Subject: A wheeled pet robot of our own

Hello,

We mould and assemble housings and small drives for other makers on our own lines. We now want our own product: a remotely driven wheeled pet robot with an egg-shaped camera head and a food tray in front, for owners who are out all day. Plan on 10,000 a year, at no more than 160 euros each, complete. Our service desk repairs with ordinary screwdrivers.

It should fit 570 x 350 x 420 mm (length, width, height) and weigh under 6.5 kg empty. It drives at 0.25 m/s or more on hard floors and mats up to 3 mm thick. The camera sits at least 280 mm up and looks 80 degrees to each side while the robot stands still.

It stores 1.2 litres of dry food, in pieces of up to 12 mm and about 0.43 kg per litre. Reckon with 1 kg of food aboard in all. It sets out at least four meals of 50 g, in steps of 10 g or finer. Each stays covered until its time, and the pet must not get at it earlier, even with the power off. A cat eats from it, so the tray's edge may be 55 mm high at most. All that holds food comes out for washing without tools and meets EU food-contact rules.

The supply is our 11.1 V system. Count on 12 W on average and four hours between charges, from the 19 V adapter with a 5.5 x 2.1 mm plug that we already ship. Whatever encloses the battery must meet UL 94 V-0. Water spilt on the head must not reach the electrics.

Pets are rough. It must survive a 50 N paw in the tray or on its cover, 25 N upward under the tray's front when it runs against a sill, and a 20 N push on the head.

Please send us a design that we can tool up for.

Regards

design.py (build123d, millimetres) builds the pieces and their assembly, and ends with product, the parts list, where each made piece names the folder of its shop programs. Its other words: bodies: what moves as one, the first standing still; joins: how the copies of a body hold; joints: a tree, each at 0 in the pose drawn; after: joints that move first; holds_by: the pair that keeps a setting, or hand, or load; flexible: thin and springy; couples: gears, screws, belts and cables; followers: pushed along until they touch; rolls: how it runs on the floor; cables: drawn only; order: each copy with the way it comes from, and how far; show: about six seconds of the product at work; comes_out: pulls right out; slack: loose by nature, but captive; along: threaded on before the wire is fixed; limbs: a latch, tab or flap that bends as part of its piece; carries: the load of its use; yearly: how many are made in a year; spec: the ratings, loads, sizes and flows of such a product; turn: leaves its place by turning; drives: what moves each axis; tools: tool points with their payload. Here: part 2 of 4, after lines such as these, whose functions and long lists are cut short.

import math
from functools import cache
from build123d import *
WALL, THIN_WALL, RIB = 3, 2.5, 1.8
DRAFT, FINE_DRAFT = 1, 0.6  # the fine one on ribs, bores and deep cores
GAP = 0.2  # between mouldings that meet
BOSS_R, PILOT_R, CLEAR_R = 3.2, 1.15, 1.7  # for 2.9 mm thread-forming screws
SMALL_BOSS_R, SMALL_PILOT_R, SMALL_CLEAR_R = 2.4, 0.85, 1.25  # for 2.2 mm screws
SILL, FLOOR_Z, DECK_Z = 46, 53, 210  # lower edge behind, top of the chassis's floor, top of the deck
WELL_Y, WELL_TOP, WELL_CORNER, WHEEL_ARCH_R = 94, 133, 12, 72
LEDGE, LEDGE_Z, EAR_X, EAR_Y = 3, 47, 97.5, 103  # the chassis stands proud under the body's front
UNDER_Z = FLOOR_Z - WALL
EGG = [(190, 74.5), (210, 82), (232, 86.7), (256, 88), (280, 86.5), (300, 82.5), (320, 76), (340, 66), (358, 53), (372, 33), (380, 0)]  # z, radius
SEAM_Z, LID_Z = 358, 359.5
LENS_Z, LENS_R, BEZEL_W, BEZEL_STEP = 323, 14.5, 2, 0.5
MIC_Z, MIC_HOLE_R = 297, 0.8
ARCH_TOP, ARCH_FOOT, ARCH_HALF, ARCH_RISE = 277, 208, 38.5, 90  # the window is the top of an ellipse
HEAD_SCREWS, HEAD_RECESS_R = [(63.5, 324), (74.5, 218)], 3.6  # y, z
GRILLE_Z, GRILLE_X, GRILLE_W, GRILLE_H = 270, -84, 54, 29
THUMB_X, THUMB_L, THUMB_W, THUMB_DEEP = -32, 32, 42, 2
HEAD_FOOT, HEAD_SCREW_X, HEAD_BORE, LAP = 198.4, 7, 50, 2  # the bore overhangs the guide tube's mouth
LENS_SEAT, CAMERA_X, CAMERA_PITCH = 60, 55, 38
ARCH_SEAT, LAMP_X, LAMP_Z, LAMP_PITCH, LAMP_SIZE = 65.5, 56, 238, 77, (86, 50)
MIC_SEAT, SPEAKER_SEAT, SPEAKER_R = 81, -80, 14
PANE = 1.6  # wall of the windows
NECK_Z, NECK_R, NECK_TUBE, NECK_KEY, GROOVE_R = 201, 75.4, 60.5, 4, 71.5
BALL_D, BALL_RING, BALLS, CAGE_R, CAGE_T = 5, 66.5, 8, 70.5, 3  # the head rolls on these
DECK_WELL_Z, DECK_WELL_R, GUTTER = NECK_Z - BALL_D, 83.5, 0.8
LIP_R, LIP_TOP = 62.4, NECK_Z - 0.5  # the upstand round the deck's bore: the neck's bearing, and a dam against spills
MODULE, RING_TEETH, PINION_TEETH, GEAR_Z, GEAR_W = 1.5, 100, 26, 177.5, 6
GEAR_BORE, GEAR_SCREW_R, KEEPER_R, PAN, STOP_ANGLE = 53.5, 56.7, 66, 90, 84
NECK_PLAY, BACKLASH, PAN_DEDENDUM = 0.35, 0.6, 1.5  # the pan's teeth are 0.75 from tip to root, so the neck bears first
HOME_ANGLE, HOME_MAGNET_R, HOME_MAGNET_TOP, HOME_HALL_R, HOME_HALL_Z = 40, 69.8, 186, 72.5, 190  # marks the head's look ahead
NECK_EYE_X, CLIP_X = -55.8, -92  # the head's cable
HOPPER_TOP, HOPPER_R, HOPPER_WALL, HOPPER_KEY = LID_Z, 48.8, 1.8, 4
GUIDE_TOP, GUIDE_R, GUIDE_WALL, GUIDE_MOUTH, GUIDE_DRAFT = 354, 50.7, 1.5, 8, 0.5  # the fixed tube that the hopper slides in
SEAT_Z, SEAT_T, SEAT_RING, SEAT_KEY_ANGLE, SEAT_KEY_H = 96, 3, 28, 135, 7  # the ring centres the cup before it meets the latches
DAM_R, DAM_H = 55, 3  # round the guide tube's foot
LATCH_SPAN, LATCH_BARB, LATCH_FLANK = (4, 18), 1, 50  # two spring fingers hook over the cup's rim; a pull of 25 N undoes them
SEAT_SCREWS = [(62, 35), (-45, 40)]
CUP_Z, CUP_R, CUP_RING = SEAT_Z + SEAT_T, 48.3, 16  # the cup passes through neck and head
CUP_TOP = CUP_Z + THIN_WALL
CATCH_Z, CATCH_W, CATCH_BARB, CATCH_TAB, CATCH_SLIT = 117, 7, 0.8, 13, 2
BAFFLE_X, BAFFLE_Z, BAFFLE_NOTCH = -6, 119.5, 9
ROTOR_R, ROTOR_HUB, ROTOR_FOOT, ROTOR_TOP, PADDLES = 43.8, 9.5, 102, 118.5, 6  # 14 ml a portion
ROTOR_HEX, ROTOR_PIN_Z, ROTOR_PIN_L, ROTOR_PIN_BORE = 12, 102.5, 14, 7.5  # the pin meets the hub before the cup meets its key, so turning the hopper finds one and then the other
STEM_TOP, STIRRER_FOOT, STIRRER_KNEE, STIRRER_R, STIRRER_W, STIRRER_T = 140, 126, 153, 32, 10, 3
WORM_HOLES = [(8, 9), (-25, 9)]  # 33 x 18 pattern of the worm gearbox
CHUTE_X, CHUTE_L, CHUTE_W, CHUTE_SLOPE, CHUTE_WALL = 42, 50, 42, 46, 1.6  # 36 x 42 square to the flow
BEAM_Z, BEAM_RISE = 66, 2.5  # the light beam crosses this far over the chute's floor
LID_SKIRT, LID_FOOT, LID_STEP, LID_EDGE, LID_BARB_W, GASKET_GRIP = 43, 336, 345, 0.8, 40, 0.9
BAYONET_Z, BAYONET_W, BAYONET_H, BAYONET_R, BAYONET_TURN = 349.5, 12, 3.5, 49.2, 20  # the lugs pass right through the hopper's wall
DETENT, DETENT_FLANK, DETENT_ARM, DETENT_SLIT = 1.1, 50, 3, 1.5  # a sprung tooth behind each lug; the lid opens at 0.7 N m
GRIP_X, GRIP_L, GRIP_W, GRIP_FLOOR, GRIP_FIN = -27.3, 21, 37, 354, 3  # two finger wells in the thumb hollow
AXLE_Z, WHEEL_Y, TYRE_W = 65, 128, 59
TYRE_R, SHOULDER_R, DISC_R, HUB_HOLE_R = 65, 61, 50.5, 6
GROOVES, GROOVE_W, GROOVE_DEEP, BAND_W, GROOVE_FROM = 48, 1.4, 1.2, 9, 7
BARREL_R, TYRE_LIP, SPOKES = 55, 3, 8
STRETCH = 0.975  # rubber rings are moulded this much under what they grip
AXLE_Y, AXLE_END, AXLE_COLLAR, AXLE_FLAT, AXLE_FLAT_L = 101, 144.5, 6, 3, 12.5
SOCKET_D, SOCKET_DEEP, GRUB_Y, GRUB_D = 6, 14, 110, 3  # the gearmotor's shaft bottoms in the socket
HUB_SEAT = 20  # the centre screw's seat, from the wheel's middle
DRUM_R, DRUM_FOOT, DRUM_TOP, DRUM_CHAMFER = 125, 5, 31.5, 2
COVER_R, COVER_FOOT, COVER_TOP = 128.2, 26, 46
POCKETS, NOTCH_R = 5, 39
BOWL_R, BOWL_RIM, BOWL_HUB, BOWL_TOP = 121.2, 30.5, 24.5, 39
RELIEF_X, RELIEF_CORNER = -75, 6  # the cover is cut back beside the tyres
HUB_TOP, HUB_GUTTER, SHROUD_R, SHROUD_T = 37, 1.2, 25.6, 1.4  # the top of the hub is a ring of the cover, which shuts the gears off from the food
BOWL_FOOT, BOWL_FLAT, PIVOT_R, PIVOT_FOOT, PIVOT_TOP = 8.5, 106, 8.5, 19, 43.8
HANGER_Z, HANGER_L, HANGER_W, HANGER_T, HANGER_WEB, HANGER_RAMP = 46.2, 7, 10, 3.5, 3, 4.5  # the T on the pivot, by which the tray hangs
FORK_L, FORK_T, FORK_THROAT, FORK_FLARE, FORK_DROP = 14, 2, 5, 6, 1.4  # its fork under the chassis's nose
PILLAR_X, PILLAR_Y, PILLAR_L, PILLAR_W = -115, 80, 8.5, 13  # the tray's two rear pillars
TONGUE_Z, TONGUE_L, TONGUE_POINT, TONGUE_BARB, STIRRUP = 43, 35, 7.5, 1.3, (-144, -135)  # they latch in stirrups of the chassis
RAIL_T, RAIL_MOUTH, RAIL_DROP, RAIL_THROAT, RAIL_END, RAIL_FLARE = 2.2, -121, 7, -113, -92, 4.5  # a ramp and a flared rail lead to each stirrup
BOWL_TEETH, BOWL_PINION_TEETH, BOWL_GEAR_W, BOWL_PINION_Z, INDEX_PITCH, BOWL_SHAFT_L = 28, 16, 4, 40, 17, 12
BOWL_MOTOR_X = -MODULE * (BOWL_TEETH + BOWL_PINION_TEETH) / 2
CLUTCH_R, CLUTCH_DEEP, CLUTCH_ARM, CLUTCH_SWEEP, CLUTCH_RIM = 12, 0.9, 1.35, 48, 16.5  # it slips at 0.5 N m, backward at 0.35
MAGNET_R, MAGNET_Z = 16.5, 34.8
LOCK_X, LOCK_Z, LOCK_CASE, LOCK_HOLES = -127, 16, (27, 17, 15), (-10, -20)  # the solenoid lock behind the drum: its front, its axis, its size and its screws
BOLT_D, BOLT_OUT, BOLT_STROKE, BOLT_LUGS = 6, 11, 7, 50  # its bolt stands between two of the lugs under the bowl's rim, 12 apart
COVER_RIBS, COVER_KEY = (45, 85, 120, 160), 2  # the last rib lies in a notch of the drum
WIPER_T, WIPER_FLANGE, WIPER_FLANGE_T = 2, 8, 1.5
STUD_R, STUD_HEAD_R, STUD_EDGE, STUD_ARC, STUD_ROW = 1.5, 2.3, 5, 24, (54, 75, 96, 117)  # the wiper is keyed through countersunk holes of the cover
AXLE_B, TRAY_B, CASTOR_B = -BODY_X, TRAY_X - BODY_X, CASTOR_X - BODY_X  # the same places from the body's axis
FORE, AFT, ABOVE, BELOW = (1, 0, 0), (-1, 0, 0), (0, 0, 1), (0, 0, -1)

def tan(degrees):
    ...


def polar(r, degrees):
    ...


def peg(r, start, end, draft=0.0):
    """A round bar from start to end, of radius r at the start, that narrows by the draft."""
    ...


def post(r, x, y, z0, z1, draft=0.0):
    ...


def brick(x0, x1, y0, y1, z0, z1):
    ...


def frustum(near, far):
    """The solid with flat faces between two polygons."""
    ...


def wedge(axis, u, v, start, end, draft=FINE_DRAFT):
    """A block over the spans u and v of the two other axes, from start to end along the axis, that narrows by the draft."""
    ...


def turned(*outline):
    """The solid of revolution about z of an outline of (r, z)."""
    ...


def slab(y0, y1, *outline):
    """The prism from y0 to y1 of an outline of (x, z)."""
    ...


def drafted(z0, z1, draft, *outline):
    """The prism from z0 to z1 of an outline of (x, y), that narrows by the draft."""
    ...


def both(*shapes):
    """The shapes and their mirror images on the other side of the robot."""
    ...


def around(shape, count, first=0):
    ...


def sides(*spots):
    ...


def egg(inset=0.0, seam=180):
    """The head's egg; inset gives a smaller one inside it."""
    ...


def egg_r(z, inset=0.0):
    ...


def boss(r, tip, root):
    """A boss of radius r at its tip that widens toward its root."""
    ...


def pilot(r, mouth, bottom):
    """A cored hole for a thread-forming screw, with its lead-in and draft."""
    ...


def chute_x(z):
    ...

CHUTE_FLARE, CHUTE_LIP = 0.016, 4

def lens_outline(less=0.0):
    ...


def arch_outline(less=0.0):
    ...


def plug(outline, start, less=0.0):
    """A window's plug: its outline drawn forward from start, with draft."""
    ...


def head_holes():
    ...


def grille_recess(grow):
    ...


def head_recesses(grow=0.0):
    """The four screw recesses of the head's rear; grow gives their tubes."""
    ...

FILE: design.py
@cache
def head_room(seam):
    """The room in the head, without the collar at its top and the groove for the neck at its foot."""
    under, over = NECK_Z - 0.05, NECK_Z + THIN_WALL + 0.05
    lip = turned((GROOVE_R, HEAD_FOOT - 10), (100, HEAD_FOOT - 10), (100, under + 1.7), (GROOVE_R, under - 0.3))
    rib = turned((GROOVE_R, over + 0.3), (100, over - 1.7), (100, over + 3.5), (GROOVE_R, over + 1.7))
    collar = turned((HEAD_BORE, SEAM_Z - 2.4), (70, SEAM_Z - 4), (70, SEAM_Z + 30), (HEAD_BORE, SEAM_Z + 30))
    keys = [wedge("x", (-NECK_KEY / 2, NECK_KEY / 2), (under - 1, over + 1), s * 90, s * (GROOVE_R + 0.5)) for s in (1, -1)]
    return egg(WALL, seam).cut(*(s.rotate(Axis.Z, seam) for s in (lip, rib, collar)), *keys) + post(HEAD_BORE, 0, 0, SEAM_Z - 5, SEAM_Z + 1).rotate(Axis.Z, seam)


def make_head_front():
    screws = [(HEAD_SCREW_X, y, z) for y, z in HEAD_SCREWS]
    camera, lamp = (LENS_SEAT, CAMERA_PITCH / 2, LENS_Z), (ARCH_SEAT, LAMP_PITCH / 2, LAMP_Z)
    ahead = lambda seat, far: Vector(seat) + Vector(far, 0, 0)
    bosses = [*both(*(boss(BOSS_R, p, ahead(p, 45)) for p in (*screws, lamp)), boss(SMALL_BOSS_R, camera, ahead(camera, 20))), boss(4.3, (MIC_SEAT - 3.5, 0, MIC_Z), (90, 0, MIC_Z))]
    with BuildPart() as shell:
        add(egg(0))
        add(wedge("x", (-100, 100), (HEAD_FOOT, SEAM_Z), 0, 100), mode=Mode.INTERSECT)
        add(egg(WALL / 2 + 0.1) & brick(-LAP, 1, -100, 100, ARCH_FOOT + 2, SEAM_Z - 8))  # the lap that finds the rear half
        add(head_room(180).cut(*bosses), mode=Mode.SUBTRACT)
        add(head_holes(), mode=Mode.SUBTRACT)
        add([boss(3.03, (MIC_SEAT, 0, MIC_Z), (MIC_SEAT - 4, 0, MIC_Z)), boss(MIC_HOLE_R, (EGG[3][1], 0, MIC_Z), (MIC_SEAT - 1, 0, MIC_Z))], mode=Mode.SUBTRACT)
        add(both(*(pilot(PILOT_R, p, ahead(p, 20)) for p in screws), pilot(PILOT_R, lamp, ahead(lamp, 9)), pilot(SMALL_PILOT_R, camera, ahead(camera, 9))), mode=Mode.SUBTRACT)
    return shell.part


def make_head_rear():
    # The rear half of the egg, with four screw recesses and the loudspeaker's.
    with BuildPart() as shell:
        add(egg(0, 0))
        add(wedge("x", (-100, 100), (HEAD_FOOT, SEAM_Z), 0, -100), mode=Mode.INTERSECT)
        add(head_room(0) - grille_recess(WALL), mode=Mode.SUBTRACT)
        add(egg(WALL / 2 - 0.1, 0) & brick(-LAP - GAP, 1, -100, 100, ARCH_FOOT + 1.5, SEAM_Z - 7.5), mode=Mode.SUBTRACT)
        add([tube & egg(WALL / 2, 0) for tube in head_recesses(WALL)])
        add([grille_recess(0), *head_recesses()], mode=Mode.SUBTRACT)
        add(both(*(peg(CLEAR_R, (HEAD_SCREW_X - 4, y, z), (HEAD_SCREW_X + 1, y, z)) for y, z in HEAD_SCREWS)), mode=Mode.SUBTRACT)
        seat = Plane(origin=(SPEAKER_SEAT, 0, GRILLE_Z), z_dir=(1, 0, 0))
        add(turned((SPEAKER_R - 2, -2), (SPEAKER_R + 1.5, -2), (SPEAKER_R + 1.4, 2), (SPEAKER_R + 0.15, 2), (SPEAKER_R + 0.1, 0), (SPEAKER_R - 2, 0)).moved(seat.location))
        with BuildSketch(seat):  # sound holes over a third of the cone
            with Locations((0, 0), *(polar(3.55 * ring, 60 * k / ring) for ring in (1, 2, 3) for k in range(6 * ring))):
                Circle(1.2)
        extrude(amount=-6, mode=Mode.SUBTRACT)
    return shell.part


def pane(outline, seat, ear, pitch, back, clear_r):
    """A window of the head: a cup whose face is the egg's, with a flange and two spacers for the board behind it."""
    ears = [(s * pitch / 2, ear) for s in (1, -1)]
    with BuildPart() as window:
        add(plug(outline, seat) & egg(0))
        with BuildSketch(Plane.YZ.offset(seat)):
            add(Plane.YZ.to_local_coords(outline(-1)))
            with Locations((0, ear)):
                SlotCenterToCenter(pitch, 2 * clear_r + 5)
        extrude(amount=-PANE, dir=(1, 0, 0))
        add([boss(clear_r + 1.4, (back, y, z), (seat - 1, y, z)) for y, z in ears])
        add(plug(outline, seat - PANE - 1, PANE) & egg(PANE), mode=Mode.SUBTRACT)
        add([boss(clear_r, (seat + 1, y, z), (back - 1, y, z)) for y, z in ears], mode=Mode.SUBTRACT)
    return window.part


def make_lens_window():
    with BuildPart() as window:
        add(pane(lens_outline, LENS_SEAT, LENS_Z, CAMERA_PITCH, CAMERA_X, SMALL_CLEAR_R))
        add(plug(lens_outline, LENS_SEAT, BEZEL_W) - egg(BEZEL_STEP), mode=Mode.SUBTRACT)  # the pane lies a little behind its bezel
    return window.part


def make_arch_window():
    return pane(arch_outline, ARCH_SEAT, LAMP_Z, LAMP_PITCH, LAMP_X, CLEAR_R)


def thumb(grow):
    """The hollow for a thumb in the lid; grow gives its underside."""
    oval = lambda z, more: Wire([Edge.make_ellipse(THUMB_L / 2 + more, THUMB_W / 2 + more, Plane(origin=(THUMB_X, 0, z)))])
    return Solid.make_loft([oval(LID_Z - 3, grow - 1), oval(LID_Z + 25, grow + 1)], True) - egg(THUMB_DEEP + grow, 0)


def grip(grow):
    """The two finger wells in the thumb hollow, with a fin between them to pinch; grow gives their outside."""
    oval = lambda z, more: Wire([Edge.make_ellipse(GRIP_L / 2 + more, GRIP_W / 2 + more, Plane(origin=(GRIP_X, 0, z)))])
    wells = Solid.make_loft([oval(GRIP_FLOOR - grow, grow - 0.4), oval(LID_Z + 20, grow)], True)
    return wells if grow else wells - wedge("z", (-60, 0), (-GRIP_FIN / 2, GRIP_FIN / 2), GRIP_FLOOR - 1, LID_Z + 21)


def make_lid():
    # The top of the egg; it stands still while the head turns. A short turn past two detents locks it in the hopper, and it is then the hopper's handle.
    within = egg(THIN_WALL / 2, 0) - thumb(THIN_WALL / 2)
    with BuildPart() as lid:
        add(egg(0, 0) - thumb(0))
        add(egg(THIN_WALL, 0) - thumb(THIN_WALL), mode=Mode.SUBTRACT)
        add(post(egg_r(LID_Z + LID_EDGE), 0, 0, LID_Z, EGG[-1][0] + 1), mode=Mode.INTERSECT)  # a blunt edge
        skirt = turned((LID_SKIRT - 1.4, LID_FOOT - 1), (LID_SKIRT - 0.4, LID_FOOT - 1), (LID_SKIRT, LID_FOOT), (LID_SKIRT + 0.15, LID_STEP), (LID_SKIRT + 0.7, LID_STEP), (LID_SKIRT + 1.05, LID_Z + 11), (LID_SKIRT - 1.8, LID_Z + 11))
        barb = turned((LID_SKIRT - 0.8, LID_FOOT - 0.9), (LID_SKIRT - 0.3, LID_FOOT - 0.9), (LID_SKIRT + 0.7, LID_FOOT + 0.4), (LID_SKIRT + 0.7, LID_FOOT + 1), (LID_SKIRT - 0.8, LID_FOOT + 1))
        ribs = around(wedge("z", (LID_SKIRT - 1, LID_SKIRT + 9), (-RIB / 2, RIB / 2), LID_Z + 11, LID_Z), 6)  # they bear on the hopper's rim
        pads = both(wedge("z", (-BAYONET_W / 2 - 0.4, BAYONET_W / 2 + 0.4), (LID_SKIRT - 1, LID_SKIRT + 9), LID_Z + 11, LID_Z))
        shoulder = turned((0, LID_STEP), (LID_SKIRT + 0.5, LID_STEP), *((hopper_r(z, HOPPER_WALL + GAP), z) for z in (LID_STEP + 3, LID_Z + 11)), (0, LID_Z + 11))
        fins = around(wedge("z", (LID_SKIRT - 0.5, HOPPER_R), (-0.8, 0.8), LID_Z + 11, LID_STEP) & shoulder.rotate(Axis.Z, 180), 12)  # they centre it in the hopper's mouth
        add(skirt.fuse(*ribs, *pads, *fins, grip(2)) & within)
        add(grip(0), mode=Mode.SUBTRACT)
        add(both(barb & brick(-LID_BARB_W / 2, LID_BARB_W / 2, 0, 60, LID_FOOT - 1, LID_Z)))  # two barbs keep the gasket on
        add(both(wedge("y", (-BAYONET_W / 2, BAYONET_W / 2), (BAYONET_Z, BAYONET_Z + BAYONET_H), LID_SKIRT - 0.5, BAYONET_R + 1) & post(BAYONET_R, 0, 0, LID_FOOT, LID_Z)))  # the bayonet's lugs
    return lid.part


def make_lid_gasket():
    # Lies on the lid's skirt, deep in the hopper; its thin lip seals under the bayonet, and slides with less force than the hopper weighs
    foot, lip_z = LID_FOOT + 1, (LID_FOOT + 1 + LID_STEP) / 2
    bore, band, tip = LID_SKIRT - GASKET_GRIP, LID_SKIRT + 2, hopper_r(lip_z, HOPPER_WALL) + 0.3
    with BuildPart() as gasket:
        with BuildSketch(Plane.XZ):
            Polygon((bore, foot), (band - 0.3, foot), (band, lip_z - 0.4), (tip, lip_z - 0.15), (tip, lip_z + 0.15), (band, lip_z + 0.4), (band - 0.2, LID_STEP), (bore + 0.14, LID_STEP), align=None)
        revolve(axis=Axis.Z)
    return gasket.part


GEAR_TOP, FLANGE_Z, FLANGE_R = GEAR_Z + GEAR_W, GEAR_Z - 2.5, MODULE * (RING_TEETH / 2 + 2)
GEAR_SCREWS = [polar(GEAR_SCREW_R, 45 + 90 * k) for k in range(4)]


def make_neck():
    # The head's hollow journal, of acetal, which runs in the deck's upstand; its plate lies in a groove of both halves
    top = NECK_Z + THIN_WALL
    with BuildPart() as neck:
        with BuildSketch(Plane.XZ):
            Polygon((NECK_TUBE - 2.2, GEAR_TOP), (NECK_TUBE - 0.6, GEAR_TOP), (NECK_TUBE - 0.2, GEAR_TOP + 0.6), (NECK_TUBE, NECK_Z), (NECK_R, NECK_Z), (NECK_R, top), (NECK_TUBE - 2.5, top), align=None)
        revolve(axis=Axis.Z)
        add([boss(BOSS_R, (x, y, GEAR_TOP), (x, y, top)) for x, y in GEAR_SCREWS])
        add([pilot(PILOT_R, (x, y, GEAR_TOP), (x, y, top + 1)) for x, y in GEAR_SCREWS], mode=Mode.SUBTRACT)
        with BuildSketch(Plane.XY.offset(NECK_Z)):
            with PolarLocations(NECK_R, 2):
                Rectangle(2 * (NECK_R - GROOVE_R), NECK_KEY)  # the head's keys lie here
        extrude(amount=THIN_WALL, mode=Mode.SUBTRACT)
    return neck.part


BALL_SPOTS = [polar(BALL_RING, (k + 0.5) * 360 / BALLS) for k in range(BALLS)]


def make_thrust_ring():
    # The cage of the balls that carry the head; it lies round the deck's upstand
    with BuildPart() as ring:
        with BuildSketch(Plane.XY.offset(DECK_WELL_Z)):
            Circle(CAGE_R)
            Circle(LIP_R + 0.3, mode=Mode.SUBTRACT)
        extrude(amount=CAGE_T)
        chamfer(ring.edges().filter_by(GeomType.CIRCLE), 0.3)
        with Locations(*((x, y, DECK_WELL_Z + CAGE_T) for x, y in BALL_SPOTS)):
            Hole(BALL_D / 2 + 0.15, CAGE_T)
    return ring.part


def gear_outline(teeth, first=0.0, dedendum=1.25):
    """Involute teeth of 20 degrees; the first points along +x, turned by first."""
    pitch = MODULE * teeth / 2
    base, root, tip = pitch * math.cos(math.radians(20)), pitch - dedendum * MODULE, pitch + MODULE
    involute = lambda r: math.degrees(math.tan(a := math.acos(min(base / r, 1))) - a)
    half = lambda r: 90 / teeth - math.degrees(BACKLASH / 4 / pitch) + involute(pitch) - involute(r)
    start, edges = max(base, root), []
    for k in range(teeth):
        middle = first + k * 360 / teeth
        for s in (-1, 1):
            edges.append(Edge.make_three_point_arc(*(polar(r, middle + s * half(r)) for r in (start, pitch, tip))))
            if base > root:
                edges.append(Edge.make_line(polar(root, middle + s * half(base)), polar(base, middle + s * half(base))))
        edges.append(Edge.make_line(polar(tip, middle - half(tip)), polar(tip, middle + half(tip))))
        edges.append(Edge.make_line(polar(root, middle + half(start)), polar(root, middle + 360 / teeth - half(start))))
    return Face(Wire(edges))


def make_ring_gear():
    # Screwed under the neck
    web, rim, keeper_top = GEAR_TOP - THIN_WALL, MODULE * (RING_TEETH / 2 - 3), DECK_WELL_Z - WALL - 0.4
    with BuildPart() as gear:
        extrude(gear_outline(RING_TEETH, 0, PAN_DEDENDUM).moved(Location((0, 0, GEAR_TOP))), GEAR_W + 1, dir=(0, 0, -1))
        add(post(FLANGE_R, 0, 0, FLANGE_Z, GEAR_Z - 0.7))  # keeps the pinion on its shaft
        add(post(rim, 0, 0, FLANGE_Z, web, 3 * DRAFT), mode=Mode.SUBTRACT)
        with BuildSketch(Plane.XY.offset(web)):
            Circle(GEAR_BORE)
            with Locations(*GEAR_SCREWS):
                Circle(CLEAR_R)
            with Locations((NECK_EYE_X, 0)):  # the head's cable is pressed in from the side
                Circle(2.2)
                Rectangle(8, 3.2, align=(Align.MIN, Align.CENTER))
        extrude(amount=THIN_WALL, mode=Mode.SUBTRACT)
        with BuildSketch(Plane.XZ):
            Polygon((KEEPER_R - 1, web + 1), (KEEPER_R + 1, web + 1), (KEEPER_R + 0.8, keeper_top), (KEEPER_R - 0.8, keeper_top), align=None)  # keeps the head from lifting
            Polygon((NECK_TUBE + 0.2, web + 1), (NECK_TUBE + 1.8, web + 1), (NECK_TUBE + 1.7, GEAR_TOP + 2), (NECK_TUBE + 0.3, GEAR_TOP + 2), align=None)  # pilot for the neck
        revolve(axis=Axis.Z)
        add(wedge("z", (-KEEPER_R - 5, -KEEPER_R), (-1.5, 1.5), web + 1, keeper_top - 1))  # meets the deck's stops
        x, y = polar(HOME_MAGNET_R, HOME_ANGLE)
        add(boss(3.2, (x, y, HOME_MAGNET_TOP), (x, y, web + 1)))
        add(post(1.96, x, y, HOME_MAGNET_TOP, HOME_MAGNET_TOP - 2), mode=Mode.SUBTRACT)  # a 4 x 2 magnet is pressed in
    return gear.part


def make_pinion():
    # On the stepper's shaft
    with BuildPart() as pinion:
        extrude(gear_outline(PINION_TEETH, 180 / PINION_TEETH, PAN_DEDENDUM), GEAR_W, dir=(0, 0, 1))
        add(turned((4.6, 0), (MODULE * (PINION_TEETH / 2 - 3), 0), (MODULE * (PINION_TEETH / 2 - 3) - 0.2, GEAR_W - THIN_WALL), (4.8, GEAR_W - THIN_WALL)), mode=Mode.SUBTRACT)
        with BuildSketch():  # the stepper's 5 mm shaft with two flats
            Circle(2.455)
            Rectangle(6, 2.91, mode=Mode.INTERSECT)
        extrude(amount=GEAR_W, mode=Mode.SUBTRACT)
    return pinion.part


def hopper_r(z, inset=0.0):
    return HOPPER_R - inset - (HOPPER_TOP - z) * tan(FINE_DRAFT)


def baffle(rise, short=0.0):
    """All under the hopper's sloping half floor, whose underside is rise = 0."""
    with BuildPart() as under:
        with BuildSketch(Plane.XZ):
            Polygon((BAFFLE_X + short - 0.5, CUP_Z), (60, CUP_Z), (60, BAFFLE_Z + rise + 60 - BAFFLE_X), (BAFFLE_X + short, BAFFLE_Z + rise), align=None)
        extrude(amount=60, both=True)
    return under.part


def cup_key(play):
    """The key in the cup that keeps the baffle over the outlet; play gives its notch in the hopper."""
    return wedge("z", (-CUP_R + 1, -ROTOR_R - 1.2 + 20 * play), (-HOPPER_KEY / 2 - play, HOPPER_KEY / 2 + play), CUP_TOP, CUP_TOP + 4.5 + 2 * play)

def seat_key(play):
    """The key in the seat: its point brings the cup's outlet over the chute, and its upright flanks take the rotor's torque; play gives its notch in the cup."""
    half, top = HOPPER_KEY + play, CUP_Z + SEAT_KEY_H + play
    flank = [(half, CUP_Z), (half - SEAT_KEY_H * tan(FINE_DRAFT), top), (0.6 + play, top + HOPPER_KEY)]
    side = lambda x, draft: [(x + (z - CUP_Z) * tan(draft), s * y, z) for s in (1, -1) for y, z in flank[::s]]
    return frustum(side(CUP_R - 1.6 - 5 * play, FINE_DRAFT), side(CUP_R + 2, -FINE_DRAFT)).rotate(Axis.Z, SEAT_KEY_ANGLE)


def outlet(grow, reach, z0, z1):
    """The opening over the chute, in the cup; grow gives the seat's."""
    return brick(CHUTE_X - CHUTE_L / 2 + 1 - grow, reach + 1, 2 - CHUTE_W / 2 - grow, CHUTE_W / 2 - 2 + grow, z0, z1) & post(reach, 0, 0, z0, z1)


ENTRY_X, SLOT_FLOOR = -polar(HOPPER_R - 1.3, BAYONET_TURN)[1], BAYONET_Z - 0.3
ARM_ROOT, ARM_END, ARM_FOOT = ENTRY_X - BAYONET_W / 2 - 0.4, 1 - BAYONET_W / 2, SLOT_FLOOR - DETENT_ARM


def bayonet_slot():
    """The way of the lid's left lug through the hopper's wall. Its floor is a spring arm, whose tooth rises behind the lug."""
    half, roof, jamb = BAYONET_W / 2, BAYONET_Z + BAYONET_H + GAP, 2 * ENTRY_X - ARM_ROOT
    flank = lambda z: (-half - (z - BAYONET_Z) / tan(DETENT_FLANK), z)
    crest = flank(BAYONET_Z + DETENT)
    way = [(half + GAP, SLOT_FLOOR), (half + GAP, roof), (jamb + 0.5, roof), (jamb, roof + 0.5), (jamb, HOPPER_TOP - 1), (jamb + 1, HOPPER_TOP), (ARM_ROOT - 1, HOPPER_TOP), (ARM_ROOT, HOPPER_TOP - 1), (ARM_ROOT, SLOT_FLOOR)]
    tooth = [(jamb, SLOT_FLOOR), (crest[0] - 0.5, crest[1]), crest, flank(SLOT_FLOOR)]
    slit = [(ARM_END, SLOT_FLOOR), (ARM_END, ARM_FOOT), (ARM_ROOT, ARM_FOOT), (ARM_ROOT, ARM_FOOT - DETENT_SLIT), (ARM_END + DETENT_SLIT, ARM_FOOT - DETENT_SLIT), (ARM_END + DETENT_SLIT, SLOT_FLOOR)]
    return slab(HOPPER_R - 12, HOPPER_R + 1, *way, *tooth, *slit)


def make_hopper():
    # A tube for dry food, up through the head. With cup, rotor and lid it lifts out as one closed vessel
    waist, r = hopper_r(BAFFLE_Z, HOPPER_WALL), hopper_r(CATCH_Z)
    barb = lambda x: [(x, r + out, CATCH_Z + up) for out, up in ((-0.6, -4), (CATCH_BARB, -0.6), (CATCH_BARB, 0), (-0.6, 0))]
    with BuildPart() as hopper:
        with BuildSketch(Plane.XZ):
            Polygon((0, CUP_TOP), (hopper_r(CUP_TOP) - 0.4, CUP_TOP), (hopper_r(CUP_TOP + 0.6), CUP_TOP + 0.6), (HOPPER_R, HOPPER_TOP), (0, HOPPER_TOP), align=None)
        revolve(axis=Axis.Z)
        add(post(waist, 0, 0, BAFFLE_Z, HOPPER_TOP, -FINE_DRAFT) - baffle(HOPPER_WALL * math.sqrt(2)), mode=Mode.SUBTRACT)  # the baffle covers the outlet
        add([post(waist, 0, 0, BAFFLE_Z, CUP_TOP, -FINE_DRAFT), post(waist, 0, 0, BAFFLE_Z, DECK_Z, FINE_DRAFT) & baffle(0)], mode=Mode.SUBTRACT)  # the rotor's room
        add([post(BAFFLE_NOTCH, 0, 0, ROTOR_TOP, STEM_TOP), cup_key(GAP)], mode=Mode.SUBTRACT)
        add(both(frustum(barb(-CATCH_W / 2), barb(CATCH_W / 2))))  # the cup hangs on these
        add(around(bayonet_slot(), 2), mode=Mode.SUBTRACT)
    return hopper.part


def catch_windows():
    return both(brick(-CATCH_W / 2 - 0.3, CATCH_W / 2 + 0.3, hopper_r(CATCH_Z) - 0.3, CUP_R + 1, CATCH_Z - 4, CATCH_Z + 0.1))


def make_metering_cup():
    # The hopper's floor, with the outlet; two tabs catch on the hopper, and a thumb lifts them for washing
    top = CUP_TOP + CUP_RING
    bore = hopper_r(top) + 0.15
    with BuildPart() as cup:
        with BuildSketch(Plane.XZ):
            Polygon((ROTOR_HUB + 0.3, CUP_Z), (CUP_R - 0.8, CUP_Z), (CUP_R, CUP_Z + 0.8), (CUP_R - 0.25, top + 4), (bore + 1, top + 4), (bore + 0.02, top + 2), (bore - 0.18, CUP_TOP), (ROTOR_HUB + 0.3, CUP_TOP), align=None)
        revolve(axis=Axis.Z)
        add(around(brick(CATCH_TAB / 2, CUP_R, -CUP_R, CUP_R, top, top + 4), 2), mode=Mode.SUBTRACT)  # the tabs stand over the rim
        add(both(*(wedge("z", (s * CATCH_TAB / 2, s * (CATCH_TAB / 2 + CATCH_SLIT + 0.4)), (bore - 2, CUP_R + 1), top + 5, CUP_TOP + 1) for s in (1, -1))), mode=Mode.SUBTRACT)
        add(cup_key(0))
        add([*catch_windows(), seat_key(GAP), outlet(0, ROTOR_R + 0.6, CUP_Z, CUP_TOP)], mode=Mode.SUBTRACT)
    return cup.part


def guide_r(z, inset=0.0):
    return GUIDE_R - inset + (GUIDE_TOP - z) * tan(GUIDE_DRAFT)


DAM_TOP, LATCH_ROOT = CUP_Z + DAM_H, CUP_R + 0.4
LATCH_TIP = (CUP_R - GAP - LATCH_BARB, CUP_TOP + CUP_RING + LATCH_BARB / tan(LATCH_FLANK))


def seat_latches():
    """The seat's two spring fingers. They stand at the outlet, so that their slits drain into the chute."""
    (r, z), back = LATCH_TIP, guide_r(CUP_Z, GUIDE_WALL + 0.3)
    throat = (CUP_R + GAP, z - (LATCH_BARB + 2 * GAP) / tan(LATCH_FLANK))
    finger = turned((LATCH_ROOT, CUP_Z), (back, CUP_Z), (LATCH_ROOT + 0.8, z + 4), (LATCH_ROOT, z + 4), (r, z + 0.6), (r, z), throat)
    return both(finger & wedge("z", (0, DAM_R), LATCH_SPAN, CUP_Z, z + 5))


def make_hopper_seat():
    # The socket that the cup latches in; the worm gearmotor hangs under it. Its floor drains into the chute
    bore, top, lean = CUP_R + GAP, CUP_Z + SEAT_RING, SEAT_RING * tan(FINE_DRAFT)
    pilot_r, dam = guide_r(CUP_Z, GUIDE_WALL + GAP), guide_r(CUP_Z) + 0.3
    with BuildPart() as seat:
        with BuildSketch(Plane.XY.offset(SEAT_Z)):
            with BuildLine():
                FilletPolyline(*[(x + math.copysign(9, x), s * (y + 7)) for s, k in ((1, 0), (1, 1), (-1, 1), (-1, 0)) for x, y in [SEAT_SCREWS[k]]], radius=7, close=True)
            make_face()
            Circle(DAM_R + 0.5)
            Circle(5.5, mode=Mode.SUBTRACT)  # the gearbox's bush
        extrude(amount=SEAT_T)
        ring = turned((bore, CUP_Z), (pilot_r, CUP_Z), (pilot_r - lean, top), (pilot_r - lean - 0.5, top), (bore + lean, top - 4))
        add(ring - wedge("z", (0, DAM_R), (-LATCH_SPAN[1] - 4, LATCH_SPAN[1] + 4), CUP_Z, top, -FINE_DRAFT))
        with BuildSketch(Plane.XZ):
            Polygon((dam, CUP_Z), (DAM_R, CUP_Z), (DAM_R - 0.1, DAM_TOP), (dam + 0.5, DAM_TOP), align=None)
            Polygon((5.5, CUP_Z), (7, CUP_Z), (6.9, CUP_Z + 3), (5.6, CUP_Z + 3), align=None)  # keeps crumbs from the shaft
        revolve(axis=Axis.Z)
        add([seat_key(0), *seat_latches(), *(post(BOSS_R + 0.8, x, y, CUP_Z, DAM_TOP, DRAFT) for x, y in sides(*SEAT_SCREWS))])  # a key reaches the rotor's set screw between the latches
        add([outlet(0.8, LATCH_ROOT, SEAT_Z, CUP_Z), *(post(CLEAR_R, x, y, SEAT_Z, DAM_TOP, -FINE_DRAFT) for x, y in sides(*SEAT_SCREWS))], mode=Mode.SUBTRACT)
        add(both(wedge("z", (CHUTE_X - 18, CHUTE_X + 12), (CHUTE_W / 2 + CHUTE_WALL + 0.3, CHUTE_W / 2 + CHUTE_WALL + 0.3 + RIB), SEAT_Z + 1, SEAT_Z - 3)))  # guides for the chute
        with Locations(*[(x, y, CUP_Z) for x, y in sides(*WORM_HOLES)]):
            CounterSinkHole(CLEAR_R, 3.4, counter_sink_angle=90)
    return seat.part


def make_guide_tube():
    # Lines the hopper's way from the head's collar to the seat, and shuts boards and cables off from it; the head turns round it
    flange, throat = DAM_TOP + THIN_WALL, GUIDE_TOP - GUIDE_MOUTH
    with BuildPart() as tube:
        with BuildSketch(Plane.XZ):
            Polygon((0, CUP_Z + GAP), (guide_r(DAM_TOP) - 0.3, CUP_Z + GAP), (guide_r(DAM_TOP), DAM_TOP), (DAM_R, DAM_TOP), (DAM_R, flange), (guide_r(flange), flange), (GUIDE_R, GUIDE_TOP), (0, GUIDE_TOP), align=None)
        revolve(axis=Axis.Z)
        with BuildSketch(Plane.XY.offset(DAM_TOP)):  # four ears under the seat's screws
            for x, y in sides(*SEAT_SCREWS):
                SlotCenterPoint((x / 2, y / 2), (x, y), 12)
            with Locations(*sides(*SEAT_SCREWS)):
                Circle(CLEAR_R, mode=Mode.SUBTRACT)
        extrude(amount=THIN_WALL)
        with BuildSketch(Plane.XZ):  # the bore; its mouth catches what falls beside the hopper's rim
            Polygon((0, CUP_Z), (guide_r(CUP_Z, GUIDE_WALL - 0.5), CUP_Z), *((guide_r(z, GUIDE_WALL), z) for z in (CUP_Z + 1, throat)), (GUIDE_R - 0.6, GUIDE_TOP), (0, GUIDE_TOP), align=None)
        revolve(axis=Axis.Z, mode=Mode.SUBTRACT)
    return tube.part


WORM_SHAFT_D, ROTOR_PIN_CORE, HSS_POINT = 6, 5.8, 118
ROTOR_KEY = wedge("z", (ROTOR_HUB - 1, ROTOR_HUB + 7), (-1.2, 1.2), ROTOR_FOOT, ROTOR_TOP)
ROTOR_KEY_ROOT = 1.2


def key_roots(piece):
    """The upright edges where the keys leave the rotor's hub, or their slots the paddle ring's bore."""
    upright = piece.edges().filter_by_position(Axis.Z, ROTOR_FOOT + 1, ROTOR_TOP - 1)
    return upright.filter_by(lambda edge: abs(edge.center().Y) > 1 and math.hypot(edge.center().X, edge.center().Y) < ROTOR_HUB)


def make_rotor_pin():
    # Couples the rotor to the worm gearmotor, whose shaft bottoms in it; it has a flat for each paddle, so the rotor goes back on in step
    bore_r, core_r = WORM_SHAFT_D / 2, ROTOR_PIN_CORE / 2
    with BuildPart() as pin:
        with BuildSketch():
            RegularPolygon(ROTOR_HEX / 2, PADDLES, major_radius=False)
        extrude(amount=ROTOR_PIN_L)
        with BuildSketch(Plane.XZ):
            Polygon((0, 0), (bore_r, 0), (bore_r, ROTOR_PIN_BORE), (core_r, ROTOR_PIN_BORE), (0, ROTOR_PIN_BORE + core_r / tan(HSS_POINT / 2)), align=None)
        revolve(axis=Axis.Z, mode=Mode.SUBTRACT)
        add(peg(GRUB_D / 2, (0, 0, ROTOR_PIN_BORE / 2), (0, ROTOR_HEX, ROTOR_PIN_BORE / 2)), mode=Mode.SUBTRACT)  # M3
    return pin.part


def tang(grow, z0=STIRRER_FOOT, z1=STEM_TOP):
    """The stirrer's socket in the hub's stem; grow gives the tang, or the stem."""
    return wedge("z", (-STIRRER_W / 2 - grow, STIRRER_W / 2 + grow), (-STIRRER_T / 2 - grow, STIRRER_T / 2 + grow), z1, z0, FINE_DRAFT if grow < 1 else -FINE_DRAFT)


def hub_room():
    """The hollow under the rotor's hub: round over the seat's collar, a hexagon for the pin, and cored on into the stem."""
    floor = ROTOR_PIN_Z + ROTOR_PIN_L
    with BuildPart() as room:
        add(turned((0, CUP_Z), (ROTOR_HUB - 1.9, CUP_Z), (ROTOR_HUB - 2, ROTOR_PIN_Z), (ROTOR_HEX / 2, ROTOR_PIN_Z + 1.5), (0, ROTOR_PIN_Z + 1.5)))
        with BuildSketch(Plane.XY.offset(ROTOR_PIN_Z)):
            RegularPolygon(ROTOR_HEX / 2 + 0.3, PADDLES, major_radius=False, rotation=30)
        extrude(amount=ROTOR_PIN_L, taper=FINE_DRAFT)
        add(wedge("z", (-STIRRER_W / 2, STIRRER_W / 2), (-STIRRER_T / 2, STIRRER_T / 2), floor, STIRRER_FOOT - 2))
    return room.part


def make_rotor_hub():
    # Lies on the hexagon pin, runs in the cup and lifts out with it; its keys stiffen the paddles' roots
    with BuildPart() as hub:
        add(turned((0, ROTOR_FOOT), (ROTOR_HUB, ROTOR_FOOT), (ROTOR_HUB - 0.2, ROTOR_TOP), (0, ROTOR_TOP)))
        add(around(ROTOR_KEY, PADDLES, 180 / PADDLES))
        fillet(key_roots(hub), ROTOR_KEY_ROOT)
        with BuildSketch(Plane.XZ):
            Polygon((0, CUP_Z + 0.5), (ROTOR_HUB - 0.4, CUP_Z + 0.5), (ROTOR_HUB, CUP_Z + 1), (ROTOR_HUB, ROTOR_FOOT), (0, ROTOR_FOOT), align=None)
        revolve(axis=Axis.Z)
        add(tang(1.8, ROTOR_TOP - 1))
        add([hub_room(), tang(0)], mode=Mode.SUBTRACT)
    return hub.part


def make_stirrer():
    # Turns with the rotor, a kibble's height over the baffle, and breaks the food's arches
    half, reach = STIRRER_W / 2 + 0.04, STIRRER_R - STIRRER_W / 2
    with BuildPart() as stirrer:
        with BuildSketch(Plane.XZ):
            Polygon((-half, STEM_TOP), (half, STEM_TOP), (half, STIRRER_KNEE), (-half, STIRRER_KNEE), align=None)
            with Locations((-reach / 2, STIRRER_KNEE + reach / 2)):
                SlotCenterToCenter(reach * math.sqrt(2), 2 * half, rotation=135)
        extrude(amount=STIRRER_T / 2 + 0.04, both=True)
        add(tang(0.04))
    return stirrer.part


def make_paddle_ring():
    # Paddles of 70 Shore A that sweep one portion each to the outlet, and fold over a jammed piece; stretched on the hub
    with BuildPart() as paddle:
        with BuildSketch(Plane.XY.offset(ROTOR_FOOT)):
            Polygon((ROTOR_HUB + 1, -3.2), (ROTOR_R, -1.6), (ROTOR_R, 1.6), (ROTOR_HUB + 1, 3.2), align=None)
        extrude(amount=ROTOR_TOP - ROTOR_FOOT, taper=FINE_DRAFT)
    with BuildPart() as ring:
        add(turned((ROTOR_HUB * STRETCH, ROTOR_FOOT), (ROTOR_HUB + THIN_WALL, ROTOR_FOOT), (ROTOR_HUB + THIN_WALL - 0.2, ROTOR_TOP), (ROTOR_HUB * STRETCH - 0.2, ROTOR_TOP)))
        add(around(paddle.part, PADDLES, 180 / PADDLES))
        add(around(ROTOR_KEY, PADDLES, 180 / PADDLES), mode=Mode.SUBTRACT)
        fillet(key_roots(ring), ROTOR_KEY_ROOT)
    return ring.part


def chute_body(grow, top=SEAT_Z, foot=LEDGE_Z, flare=CHUTE_FLARE):
    """The chute's passage, which widens on its way down; grow gives its outside."""
    def mouth(z):
        more = grow + (SEAT_Z - FLOOR_Z) * CHUTE_FLARE + (FLOOR_Z - z) * flare
        long, wide = CHUTE_L / 2 + more / math.sin(math.radians(CHUTE_SLOPE)), CHUTE_W / 2 + more
        return [(chute_x(z) + u * long, v * wide, z) for u, v in ((-1, -1), (1, -1), (1, 1), (-1, 1))]
    return frustum(mouth(top), mouth(foot))


BEAM_X = chute_x(BEAM_Z) - CHUTE_L / 2 + (BEAM_RISE - (SEAT_Z - BEAM_Z) * CHUTE_FLARE) / math.sin(math.radians(CHUTE_SLOPE))
BEAM_Y = CHUTE_W / 2 + CHUTE_WALL + 2.5


def beam_holes():
    return both(peg(1.56, (BEAM_X, CHUTE_W / 2 - 1, BEAM_Z), (BEAM_X, BEAM_Y + 1, BEAM_Z)))


def make_chute():
    # Leads a portion from the outlet to the bowl's rear pocket; it slides through a light beam just over the floor
    pad = lambda z, half, out: [(BEAM_X + chute_x(z) - chute_x(BEAM_Z) + u * half, y, z) for u, y in ((-1, CHUTE_W / 2 + 1), (1, CHUTE_W / 2 + 1), (1, out), (-1, out))]
    with BuildPart() as chute:
        add([chute_body(CHUTE_WALL, SEAT_Z, FLOOR_Z), chute_body(CHUTE_WALL, FLOOR_Z, LEDGE_Z, -CHUTE_FLARE)])
        add(chute_body(CHUTE_WALL + CHUTE_LIP, FLOOR_Z + 2.4, FLOOR_Z))  # the collar rests on the chassis
        add(both(frustum(pad(BEAM_Z + 4, 4.2, BEAM_Y - 0.1), pad(FLOOR_Z + 1, 4.7, BEAM_Y + 0.3))))  # seats of the light beam
        add([chute_body(0, SEAT_Z + 1, LEDGE_Z - 1), *beam_holes()], mode=Mode.SUBTRACT)
    return chute.part


def notch(grow=0.0):
    """The cover's opening, one pocket wide; grow gives the outside of its wall."""
    half = 180 / POCKETS
    apex = -grow / math.sin(math.radians(half))
    far = [(apex + x, y) for x, y in (polar(220, half), polar(220, -half))]
    with BuildPart() as opening:
        with BuildSketch(Plane.XY.offset(COVER_FOOT - 2)) as sector:
            Polygon((apex, 0), far[1], far[0], align=None)
            fillet(sector.vertices().sort_by(Axis.X)[0], NOTCH_R + grow)
        extrude(amount=COVER_TOP - COVER_FOOT + 3, taper=-DRAFT)
    return opening.part


def over_dividers(rise):
    """All above the cone that the bowl's dividers sweep."""
    return turned((0, BOWL_TOP + rise), (BOWL_HUB, BOWL_TOP + rise), (COVER_R + 10, BOWL_TOP + rise - (BOWL_TOP - BOWL_RIM) * (COVER_R + 10 - BOWL_HUB) / (BOWL_R - BOWL_HUB)), (COVER_R + 10, 60), (0, 60))


def tyre_reliefs():
    with BuildPart() as relief:
        with BuildSketch(Plane.XY.offset(COVER_TOP + 1)):
            with Locations((RELIEF_X, WELL_Y + 2)):
                RectangleRounded(80, 60, RELIEF_CORNER, align=(Align.MAX, Align.MIN))
        extrude(amount=COVER_TOP - COVER_FOOT + 2, dir=BELOW, taper=FINE_DRAFT)
    return both(relief.part)


def cover_room(inset):
    return post(COVER_R - inset, 0, 0, COVER_FOOT, COVER_TOP - inset, DRAFT)


TROUGH_Z, TROUGH_HALF = BOWL_PINION_Z - 0.7, MODULE * (BOWL_PINION_TEETH / 2 + 2)
SHROUD_Z = TROUGH_Z - SHROUD_T


def trough(start, grow, top=COVER_TOP - 1):
    """The trough in the cover that the bowl's pinion lies in; grow gives its outside, whose sloping sides turn a heap away."""
    floor, half = TROUGH_Z - grow, TROUGH_HALF + grow * tan(22.5)
    section = lambda x: [(x, s * (half + z - floor), z) for s, z in ((-1, floor), (1, floor), (1, top), (-1, top))]
    return frustum(section(start), section(BOWL_MOTOR_X + TROUGH_HALF + grow))


def pinion_way():
    """The pinion's way through the cover as the tray is drawn out; it flares at the rear."""
    mouth = [(-COVER_R - 1, 2 * TROUGH_HALF), (-BOWL_FLAT, TROUGH_HALF + 1)]
    return trough(-COVER_R - 1, 0, COVER_TOP + 1) + drafted(TROUGH_Z, COVER_TOP + 1, -DRAFT, *((x, -y) for x, y in mouth), *mouth[::-1])


def wiper_studs():
    """The countersunk holes along the cover's opening, and the wiper's studs that fill them."""
    half, under = 180 / POCKETS, COVER_TOP - THIN_WALL
    stud = turned((0, under), (STUD_R, under), (STUD_R, under + 1), (STUD_HEAD_R, COVER_TOP - 0.7), (STUD_HEAD_R, COVER_TOP), (0, COVER_TOP))
    on_arc = Pos(NOTCH_R / math.sin(math.radians(half)), 0, 0) * Pos(*polar(NOTCH_R + STUD_EDGE, 180 - STUD_ARC))
    return both(*(stud.moved(place) for place in (on_arc, *(Rot(0, 0, half) * Pos(r, STUD_EDGE, 0) for r in STUD_ROW))))


def make_tray_cover():
    # The tray's upper tier: it leaves one pocket open. It lies on the drum, and lifts off once the tray is drawn out.
    under, chute = COVER_TOP - THIN_WALL, chute_x(COVER_TOP) - TRAY_B
    with BuildPart() as cover:
        add(cover_room(0))
        chamfer(cover.edges().group_by(Axis.Z)[-1], 0.6)
        add(cover_room(THIN_WALL), mode=Mode.SUBTRACT)
        add(both(*(wedge("z", (DRUM_R - THIN_WALL, COVER_R - 1.5), (-RIB / 2, RIB / 2), under + 1, DRUM_TOP - COVER_KEY * (a == COVER_RIBS[-1])).rotate(Axis.Z, a) for a in COVER_RIBS)))
        add([trough(chute + CHUTE_L / 2 + 3, SHROUD_T), post(SHROUD_R, 0, 0, under + 1, SHROUD_Z, DRAFT)])  # the shroud of pinion and gear
        add(post(MODULE * (BOWL_TEETH / 2 + 1) + 1.1, 0, 0, under, SHROUD_Z, -DRAFT), mode=Mode.SUBTRACT)
        add([notch(), pinion_way(), *tyre_reliefs(), *wiper_studs()], mode=Mode.SUBTRACT)
        with BuildSketch(Plane.XY.offset(under)):
            with Locations((FORK_L + 1.5, 0)):  # the fork's way
                RectangleRounded(FORK_L - BOWL_MOTOR_X, HANGER_W + 2 * (RAIL_T + FORK_FLARE) + 3.5, 2, align=(Align.MAX, Align.CENTER))
            with Locations((chute, 0)):  # under the chute
                RectangleRounded(CHUTE_L + 6, CHUTE_W + 4, 2)
        extrude(amount=THIN_WALL, mode=Mode.SUBTRACT)
    return cover.part


def make_wiper():
    # The wall of the cover's opening, soft (70 Shore A): it levels a heap, and gives way to a kibble or a tongue.
    # It is moulded on by a flange, whose ten studs pass through the cover
    under = COVER_TOP - THIN_WALL
    with BuildPart() as wiper:
        add(cover_room(THIN_WALL) & notch(WIPER_T) & over_dividers(1.5))
        add(cover_room(THIN_WALL) & notch(WIPER_FLANGE) & post(COVER_R, 0, 0, under - WIPER_FLANGE_T, COVER_TOP))
        add([notch(), post(SHROUD_R, 0, 0, under + 1, SHROUD_Z, DRAFT)], mode=Mode.SUBTRACT)
        add(wiper_studs())
    return wiper.part


def pivot_bore(grow=0.0):
    """The hollow in the tray base's pivot, open at both ends."""
    return turned((0, DRUM_FOOT - 1), (PIVOT_R + 0.3 + grow, DRUM_FOOT - 1), (PIVOT_R + 0.1 + grow, PIVOT_FOOT - 4), (PIVOT_R - 2 + grow, PIVOT_FOOT - 1.5), (PIVOT_R - 2.3 + grow, PIVOT_TOP), (0, PIVOT_TOP))


def under_tongues():
    """All that lies under the tray's tongues and behind its pillars. Each barb rides up its ramp, and holds at 40 degrees: a pull of 35 N undoes both."""
    catch, ramp, tip = STIRRUP[0], TONGUE_BARB / tan(40), PILLAR_X - TONGUE_L
    return both(slab(PILLAR_Y - PILLAR_W / 2 - 1, PILLAR_Y + PILLAR_W / 2 + 1, (PILLAR_X + (TONGUE_Z + 20) * tan(FINE_DRAFT), -20), (PILLAR_X, TONGUE_Z - 1), (PILLAR_X - 1, TONGUE_Z), (catch, TONGUE_Z),
                     (catch - ramp, TONGUE_Z - TONGUE_BARB), (catch - ramp - 1, TONGUE_Z - TONGUE_BARB), (tip - 1, TONGUE_Z - TONGUE_BARB + (catch - ramp - tip) * tan(30)), (tip - 1, -20)))


def bolt_notch():
    """The way of the lock's bolt through the drum; it is open below."""
    return wedge("z", (-DRUM_R - 1, THIN_WALL + 0.6 - DRUM_R), (-BOLT_D / 2 - 1, BOLT_D / 2 + 1), LOCK_Z + BOLT_D / 2 + 2, DRUM_FOOT - 1, -DRAFT)


def make_tray_base():
    # The tray's drum. It hangs by the bowl's pivot, so the food's weight does not bend it, and is drawn out forward with bowl and cover, without a tool.
    floor, span, top, tip = DRUM_FOOT + THIN_WALL, (PILLAR_Y - PILLAR_W / 2, PILLAR_Y + PILLAR_W / 2), LEDGE_Z - GAP, PILLAR_X - TONGUE_L
    with BuildPart() as pillar:  # a channel that runs into the drum, with a sprung tongue behind
        add([wedge("z", (PILLAR_X - TONGUE_L, PILLAR_X + PILLAR_L), span, DRUM_FOOT, top), wedge("z", (PILLAR_X - 1, -PILLAR_Y), span, DRUM_FOOT, COVER_FOOT - 1)])
        add(under_tongues()[0], mode=Mode.SUBTRACT)
        with BuildSketch(Plane.XY.offset(top)):  # its point finds the rail from anywhere between the tyres
            Polygon((tip, span[1] - TONGUE_POINT), (tip + TONGUE_POINT / tan(30), span[1]), (tip, span[1]), align=None)
            Polygon((tip, span[0]), (tip + 3, span[0]), (tip, span[0] + 2), align=None)
        extrude(amount=top - DRUM_TOP, dir=BELOW, taper=FINE_DRAFT, mode=Mode.SUBTRACT)
        add([wedge("z", (PILLAR_X + 3.4, 0), (span[0] + 2.5, span[1] - 2.5), floor, top + 1, -FINE_DRAFT), post(DRUM_R - DRUM_CHAMFER - 0.2, 0, 0, 0, top)], mode=Mode.SUBTRACT)
    with BuildPart() as base:
        add(post(DRUM_R, 0, 0, DRUM_FOOT, DRUM_TOP, FINE_DRAFT))
        chamfer(base.edges().group_by(Axis.Z)[0], DRUM_CHAMFER)
        add(both(pillar.part))
        add(post(DRUM_R - THIN_WALL, 0, 0, DRUM_TOP, floor, FINE_DRAFT), mode=Mode.SUBTRACT)
        add(both(wedge("z", (BOWL_R, COVER_R), (-RIB / 2 - GAP, RIB / 2 + GAP), DRUM_TOP - COVER_KEY, DRUM_TOP + 1, -10).rotate(Axis.Z, COVER_RIBS[-1])), mode=Mode.SUBTRACT)  # keys the cover
        add(turned((BOWL_FLAT - 8, floor), (BOWL_FLAT - 6, floor), (BOWL_FLAT - 6.3, BOWL_FOOT - 0.5), (BOWL_FLAT - 7.7, BOWL_FOOT - 0.5)))  # bears the bowl under a paw
        # the pivot, with the shoulder that carries the bowl, its gussets and the hanger
        add(turned((0, floor), (PIVOT_R + 2.6, floor), (PIVOT_R + 2.4, PIVOT_FOOT), (PIVOT_R, PIVOT_FOOT), (PIVOT_R - 0.26, PIVOT_TOP - 0.6), (PIVOT_R - 0.8, PIVOT_TOP), (0, PIVOT_TOP)))
        gusset = wedge("z", (0, BOWL_HUB), (-RIB / 2, RIB / 2), floor, PIVOT_FOOT) & turned((0, floor), (BOWL_HUB - 2, floor), (PIVOT_R + 2, PIVOT_FOOT - 1), (0, PIVOT_FOOT - 1))
        add(around(gusset, 8))
        add(pivot_bore(), mode=Mode.SUBTRACT)
        add(wedge("z", (1.5 - PIVOT_R, PIVOT_R - 1.5), (-HANGER_WEB / 2, HANGER_WEB / 2), PIVOT_TOP, PIVOT_TOP - 8))
        ramp = slab(HANGER_WEB / 2, HANGER_W, (-HANGER_L / 2, HANGER_Z), (HANGER_RAMP - HANGER_L / 2, HANGER_Z), (-HANGER_L / 2, HANGER_Z + HANGER_T - 0.6))
        add(wedge("z", (-HANGER_L / 2, HANGER_L / 2), (-HANGER_W / 2, HANGER_W / 2), HANGER_Z, HANGER_Z + HANGER_T).cut(*both(ramp)))  # its wings climb onto the fork
        add(wedge("z", (-HANGER_L / 2, HANGER_L / 2), (-HANGER_WEB / 2, HANGER_WEB / 2), HANGER_Z, PIVOT_TOP))
        add(bolt_notch(), mode=Mode.SUBTRACT)
    return base.part


def bowl_line(rise):
    """The bowl's section from the axis to its rim; rise = 0 is its underside, THIN_WALL its food side."""
    inset = THIN_WALL - rise
    hub = HUB_TOP - inset * (1 + HUB_GUTTER / THIN_WALL)
    return [(0, hub), (BOWL_HUB - inset, hub), (BOWL_HUB - inset + 1, BOWL_FOOT + rise), (BOWL_FLAT - 0.45 * rise, BOWL_FOOT + rise), (BOWL_R - 0.1 - rise, BOWL_RIM - 4.5 + 0.37 * rise), (BOWL_R - rise, BOWL_RIM)]


def under_bowl(rise):
    """All that lies under that line."""
    line = bowl_line(rise)
    with BuildPart() as under:
        with BuildSketch(Plane.XZ) as section:
            Polygon((0, 0), (BOWL_R + 40, 0), (BOWL_R + 40, BOWL_RIM), *line[::-1], align=None)
            for corner, r in ((1, 0.5), (2, 7 - rise), (3, 12 - rise)):
                fillet(section.vertices().sort_by_distance((*line[corner], 0))[0], r)
        revolve(axis=Axis.Z)
    return under.part


def bowl_magnet():
    return make_magnet().moved(Location((-MAGNET_R, 0, MAGNET_Z)))


def sleeve_bore(grow=0.0):
    """The bowl's bore, which runs on the base's pivot."""
    return turned((0, PIVOT_FOOT - 1), (PIVOT_R + 1.7 + grow, PIVOT_FOOT - 1), (PIVOT_R + 0.25 + grow, PIVOT_FOOT + 0.5), (PIVOT_R + grow, BOWL_TOP + BOWL_GEAR_W), (0, BOWL_TOP + BOWL_GEAR_W))


def bowl_dome(inset):
    """The raised middle of the bowl's hub, that the gear lies on; inset gives its room."""
    return post(MAGNET_R + 4.7 - inset, 0, 0, BOWL_RIM, BOWL_TOP - inset, DRAFT)


def flute(tip):
    """The V of 90 degrees, from that radius outward, in which the bowl's clutch engages."""
    return [(tip, 0), (tip + 1.8, -1.8), (tip + 1.8, 1.8)]


def make_bowl():
    # Five pockets of 145 ml round a hub. One magnet marks the first, moulded in so that it cannot drop out
    top = BOWL_TOP + BOWL_GEAR_W
    with BuildPart() as bowl:
        add(under_bowl(THIN_WALL))
        dividers = around(wedge("z", (BOWL_HUB - 1.5, BOWL_R - 0.5), (-1.1, 1.1), BOWL_FOOT + 1, HUB_TOP - 0.6), POCKETS, 180)
        add([d - over_dividers(-0.1) for d in dividers])
        add(post(BOWL_HUB - 1.2, 0, 0, HUB_TOP, HUB_TOP - HUB_GUTTER, 15), mode=Mode.SUBTRACT)  # a gutter under the teeth keeps their wear from the food
        add(bowl_dome(0))
        add([under_bowl(0), bowl_dome(THIN_WALL)], mode=Mode.SUBTRACT)
        lug = wedge("z", (0.5 - BOWL_R, -BOWL_FLAT), (-THIN_WALL / 2, THIN_WALL / 2), BOWL_RIM - 2, LOCK_Z - BOLT_D / 2 - 1) & under_bowl(1)
        add(around(lug, BOLT_LUGS, 180 / BOLT_LUGS))  # all round, so that the lock's bolt catches the bowl wherever the power fails
        add([post(PIVOT_R + 2.2, 0, 0, PIVOT_FOOT, BOWL_TOP - 1, -FINE_DRAFT), post(CLUTCH_R, 0, 0, BOWL_TOP, top, FINE_DRAFT)])
        with BuildSketch(Plane.XY.offset(BOWL_TOP)):  # a flute for each pocket, so that the bowl stays in step when its clutch has slipped
            with PolarLocations(0, POCKETS):
                Polygon(*flute(CLUTCH_R - CLUTCH_DEEP), align=None)
        extrude(amount=BOWL_GEAR_W, taper=-FINE_DRAFT, mode=Mode.SUBTRACT)
        add([boss(4.4, (-MAGNET_R, 0, MAGNET_Z - 1.2), (-MAGNET_R, 0, BOWL_TOP - 1)), wedge("z", (-MAGNET_R, -PIVOT_R - 1), (-RIB / 2, RIB / 2), BOWL_TOP - 1, MAGNET_Z - 1.2)])
        add([sleeve_bore(), bowl_magnet(), post(1.8, -MAGNET_R, 0, MAGNET_Z - 2, MAGNET_Z)], mode=Mode.SUBTRACT)  # the magnet sits on a pin of the mould
    return bowl.part


def make_bowl_gear():
    # Lies on the bowl's hub. Its five spring arms are a slip clutch: while the lock is drawn, a paw or a jam lets it click on, and spares paw and gearmotor
    bore, pitch = CLUTCH_R + 0.25, 360 / POCKETS
    sector = lambda r0, r1, a0, a1: Face(Wire([Edge.make_three_point_arc(*(polar(r, a) for a in (a0, (a0 + a1) / 2, a1))) for r in (r0, r1)] + [Edge.make_line(polar(r0, a), polar(r1, a)) for a in (a0, a1)]))
    with BuildPart() as gear:
        extrude(gear_outline(BOWL_TEETH).moved(Location((0, 0, BOWL_TOP))), BOWL_GEAR_W, dir=(0, 0, 1))
        with BuildSketch(Plane.XY.offset(BOWL_TOP)):
            Circle(bore)
            with PolarLocations(0, POCKETS):
                add([sector(bore + CLUTCH_ARM, CLUTCH_RIM, -12, CLUTCH_SWEEP), sector(bore - 1, CLUTCH_RIM, -12, -7)])
                Polygon(*flute(CLUTCH_R - CLUTCH_DEEP - 0.12), align=None, mode=Mode.SUBTRACT)  # each arm's tooth presses in its flute
        extrude(amount=BOWL_GEAR_W, taper=-FINE_DRAFT, mode=Mode.SUBTRACT)
    return gear.part


def make_bowl_pinion():
    # On the bowl's gearmotor; the bowl's gear runs into mesh with it as the tray slides home
    top = UNDER_Z - 0.5 - BOWL_PINION_Z
    with BuildPart() as pinion:
        extrude(gear_outline(BOWL_PINION_TEETH, 180 / BOWL_PINION_TEETH), BOWL_GEAR_W, dir=(0, 0, 1))
        add(post(4.2, 0, 0, BOWL_GEAR_W, top, DRAFT))
        add(turned((4.2, 0), (8.2, 0), (8, BOWL_GEAR_W - THIN_WALL), (4.4, BOWL_GEAR_W - THIN_WALL)), mode=Mode.SUBTRACT)
        with BuildSketch(Plane.XY.offset(FLOOR_Z - BOWL_SHAFT_L - BOWL_PINION_Z)):  # the gearmotor's 4 mm D shaft, which bottoms in it
            Circle(1.955)
            with Locations((1.455, 0)):
                Rectangle(2, 4, align=(Align.MIN, Align.CENTER), mode=Mode.SUBTRACT)
        extrude(amount=top, mode=Mode.SUBTRACT)
    return pinion.part


# The wheels' pieces are built along z, which points outward, with y up.
def crown_r(z):
    """The tread's radius at z from the wheel's middle."""
    return TYRE_R - (TYRE_R - SHOULDER_R) * (z / (TYRE_W / 2 - 2)) ** 2


def barrel_r(z):
    return BARREL_R - z * tan(FINE_DRAFT)


def make_tyre():
    # Crowned, with a plain middle band and grooved shoulders; it is stretched on the rim.
    half, step = TYRE_W / 2, TYRE_W / 2 - TYRE_LIP
    with BuildPart() as groove:
        with BuildSketch(Plane.XZ):
            with BuildLine():
                ThreePointArc(*((crown_r(z) - GROOVE_DEEP, z) for z in (GROOVE_FROM, half / 1.6, half + 0.5)))
                Polyline((crown_r(half + 0.5) - GROOVE_DEEP, half + 0.5), (TYRE_R + 1, half + 0.5), (TYRE_R + 1, GROOVE_FROM), (crown_r(GROOVE_FROM) - GROOVE_DEEP, GROOVE_FROM))
            make_face()
        extrude(amount=GROOVE_W / 2, both=True)
    with BuildPart() as tyre:
        with BuildSketch(Plane.XZ):
            with BuildLine():
                for s in (1, -1):
                    ThreePointArc(*((crown_r(z) - 0.3, s * z) for z in (BAND_W / 2, half / 2, half - 2)))
                    ThreePointArc((SHOULDER_R - 0.3, s * (half - 2)), (SHOULDER_R - 1, s * (half - 0.6)), (SHOULDER_R - 2.3, s * half))
                    Line((crown_r(BAND_W / 2) - 0.3, s * BAND_W / 2), (crown_r(BAND_W / 2), s * BAND_W / 2))
                ThreePointArc(*((crown_r(z), z) for z in (-BAND_W / 2, 0, BAND_W / 2)))  # the middle band
                Polyline((SHOULDER_R - 2.3, half), (DISC_R + 0.05, half), (DISC_R + 0.05, step), (barrel_r(step) * STRETCH, step), (barrel_r(-half) * STRETCH, -half), (SHOULDER_R - 2.3, -half))
            make_face()
        revolve(axis=Axis.Z)
        add(around(groove.part, GROOVES, 180 / GROOVES) + around(groove.part.mirror(Plane.XY), GROOVES, 180 / GROOVES), mode=Mode.SUBTRACT)
    return tyre.part


def rim_room():
    """The room in the rim, to the middle of its walls."""
    half, step = TYRE_W / 2, TYRE_W / 2 - TYRE_LIP
    return turned((AXLE_COLLAR - 0.5, -half), (barrel_r(-half) - 1, -half), (barrel_r(step) - 1, step - 1), (DISC_R - 1, step - 1), (DISC_R - 1, half - 1), (HUB_HOLE_R + 1, half - 1), (HUB_HOLE_R + 1, HUB_SEAT - 1), (AXLE_COLLAR - 0.5, HUB_SEAT - 1))
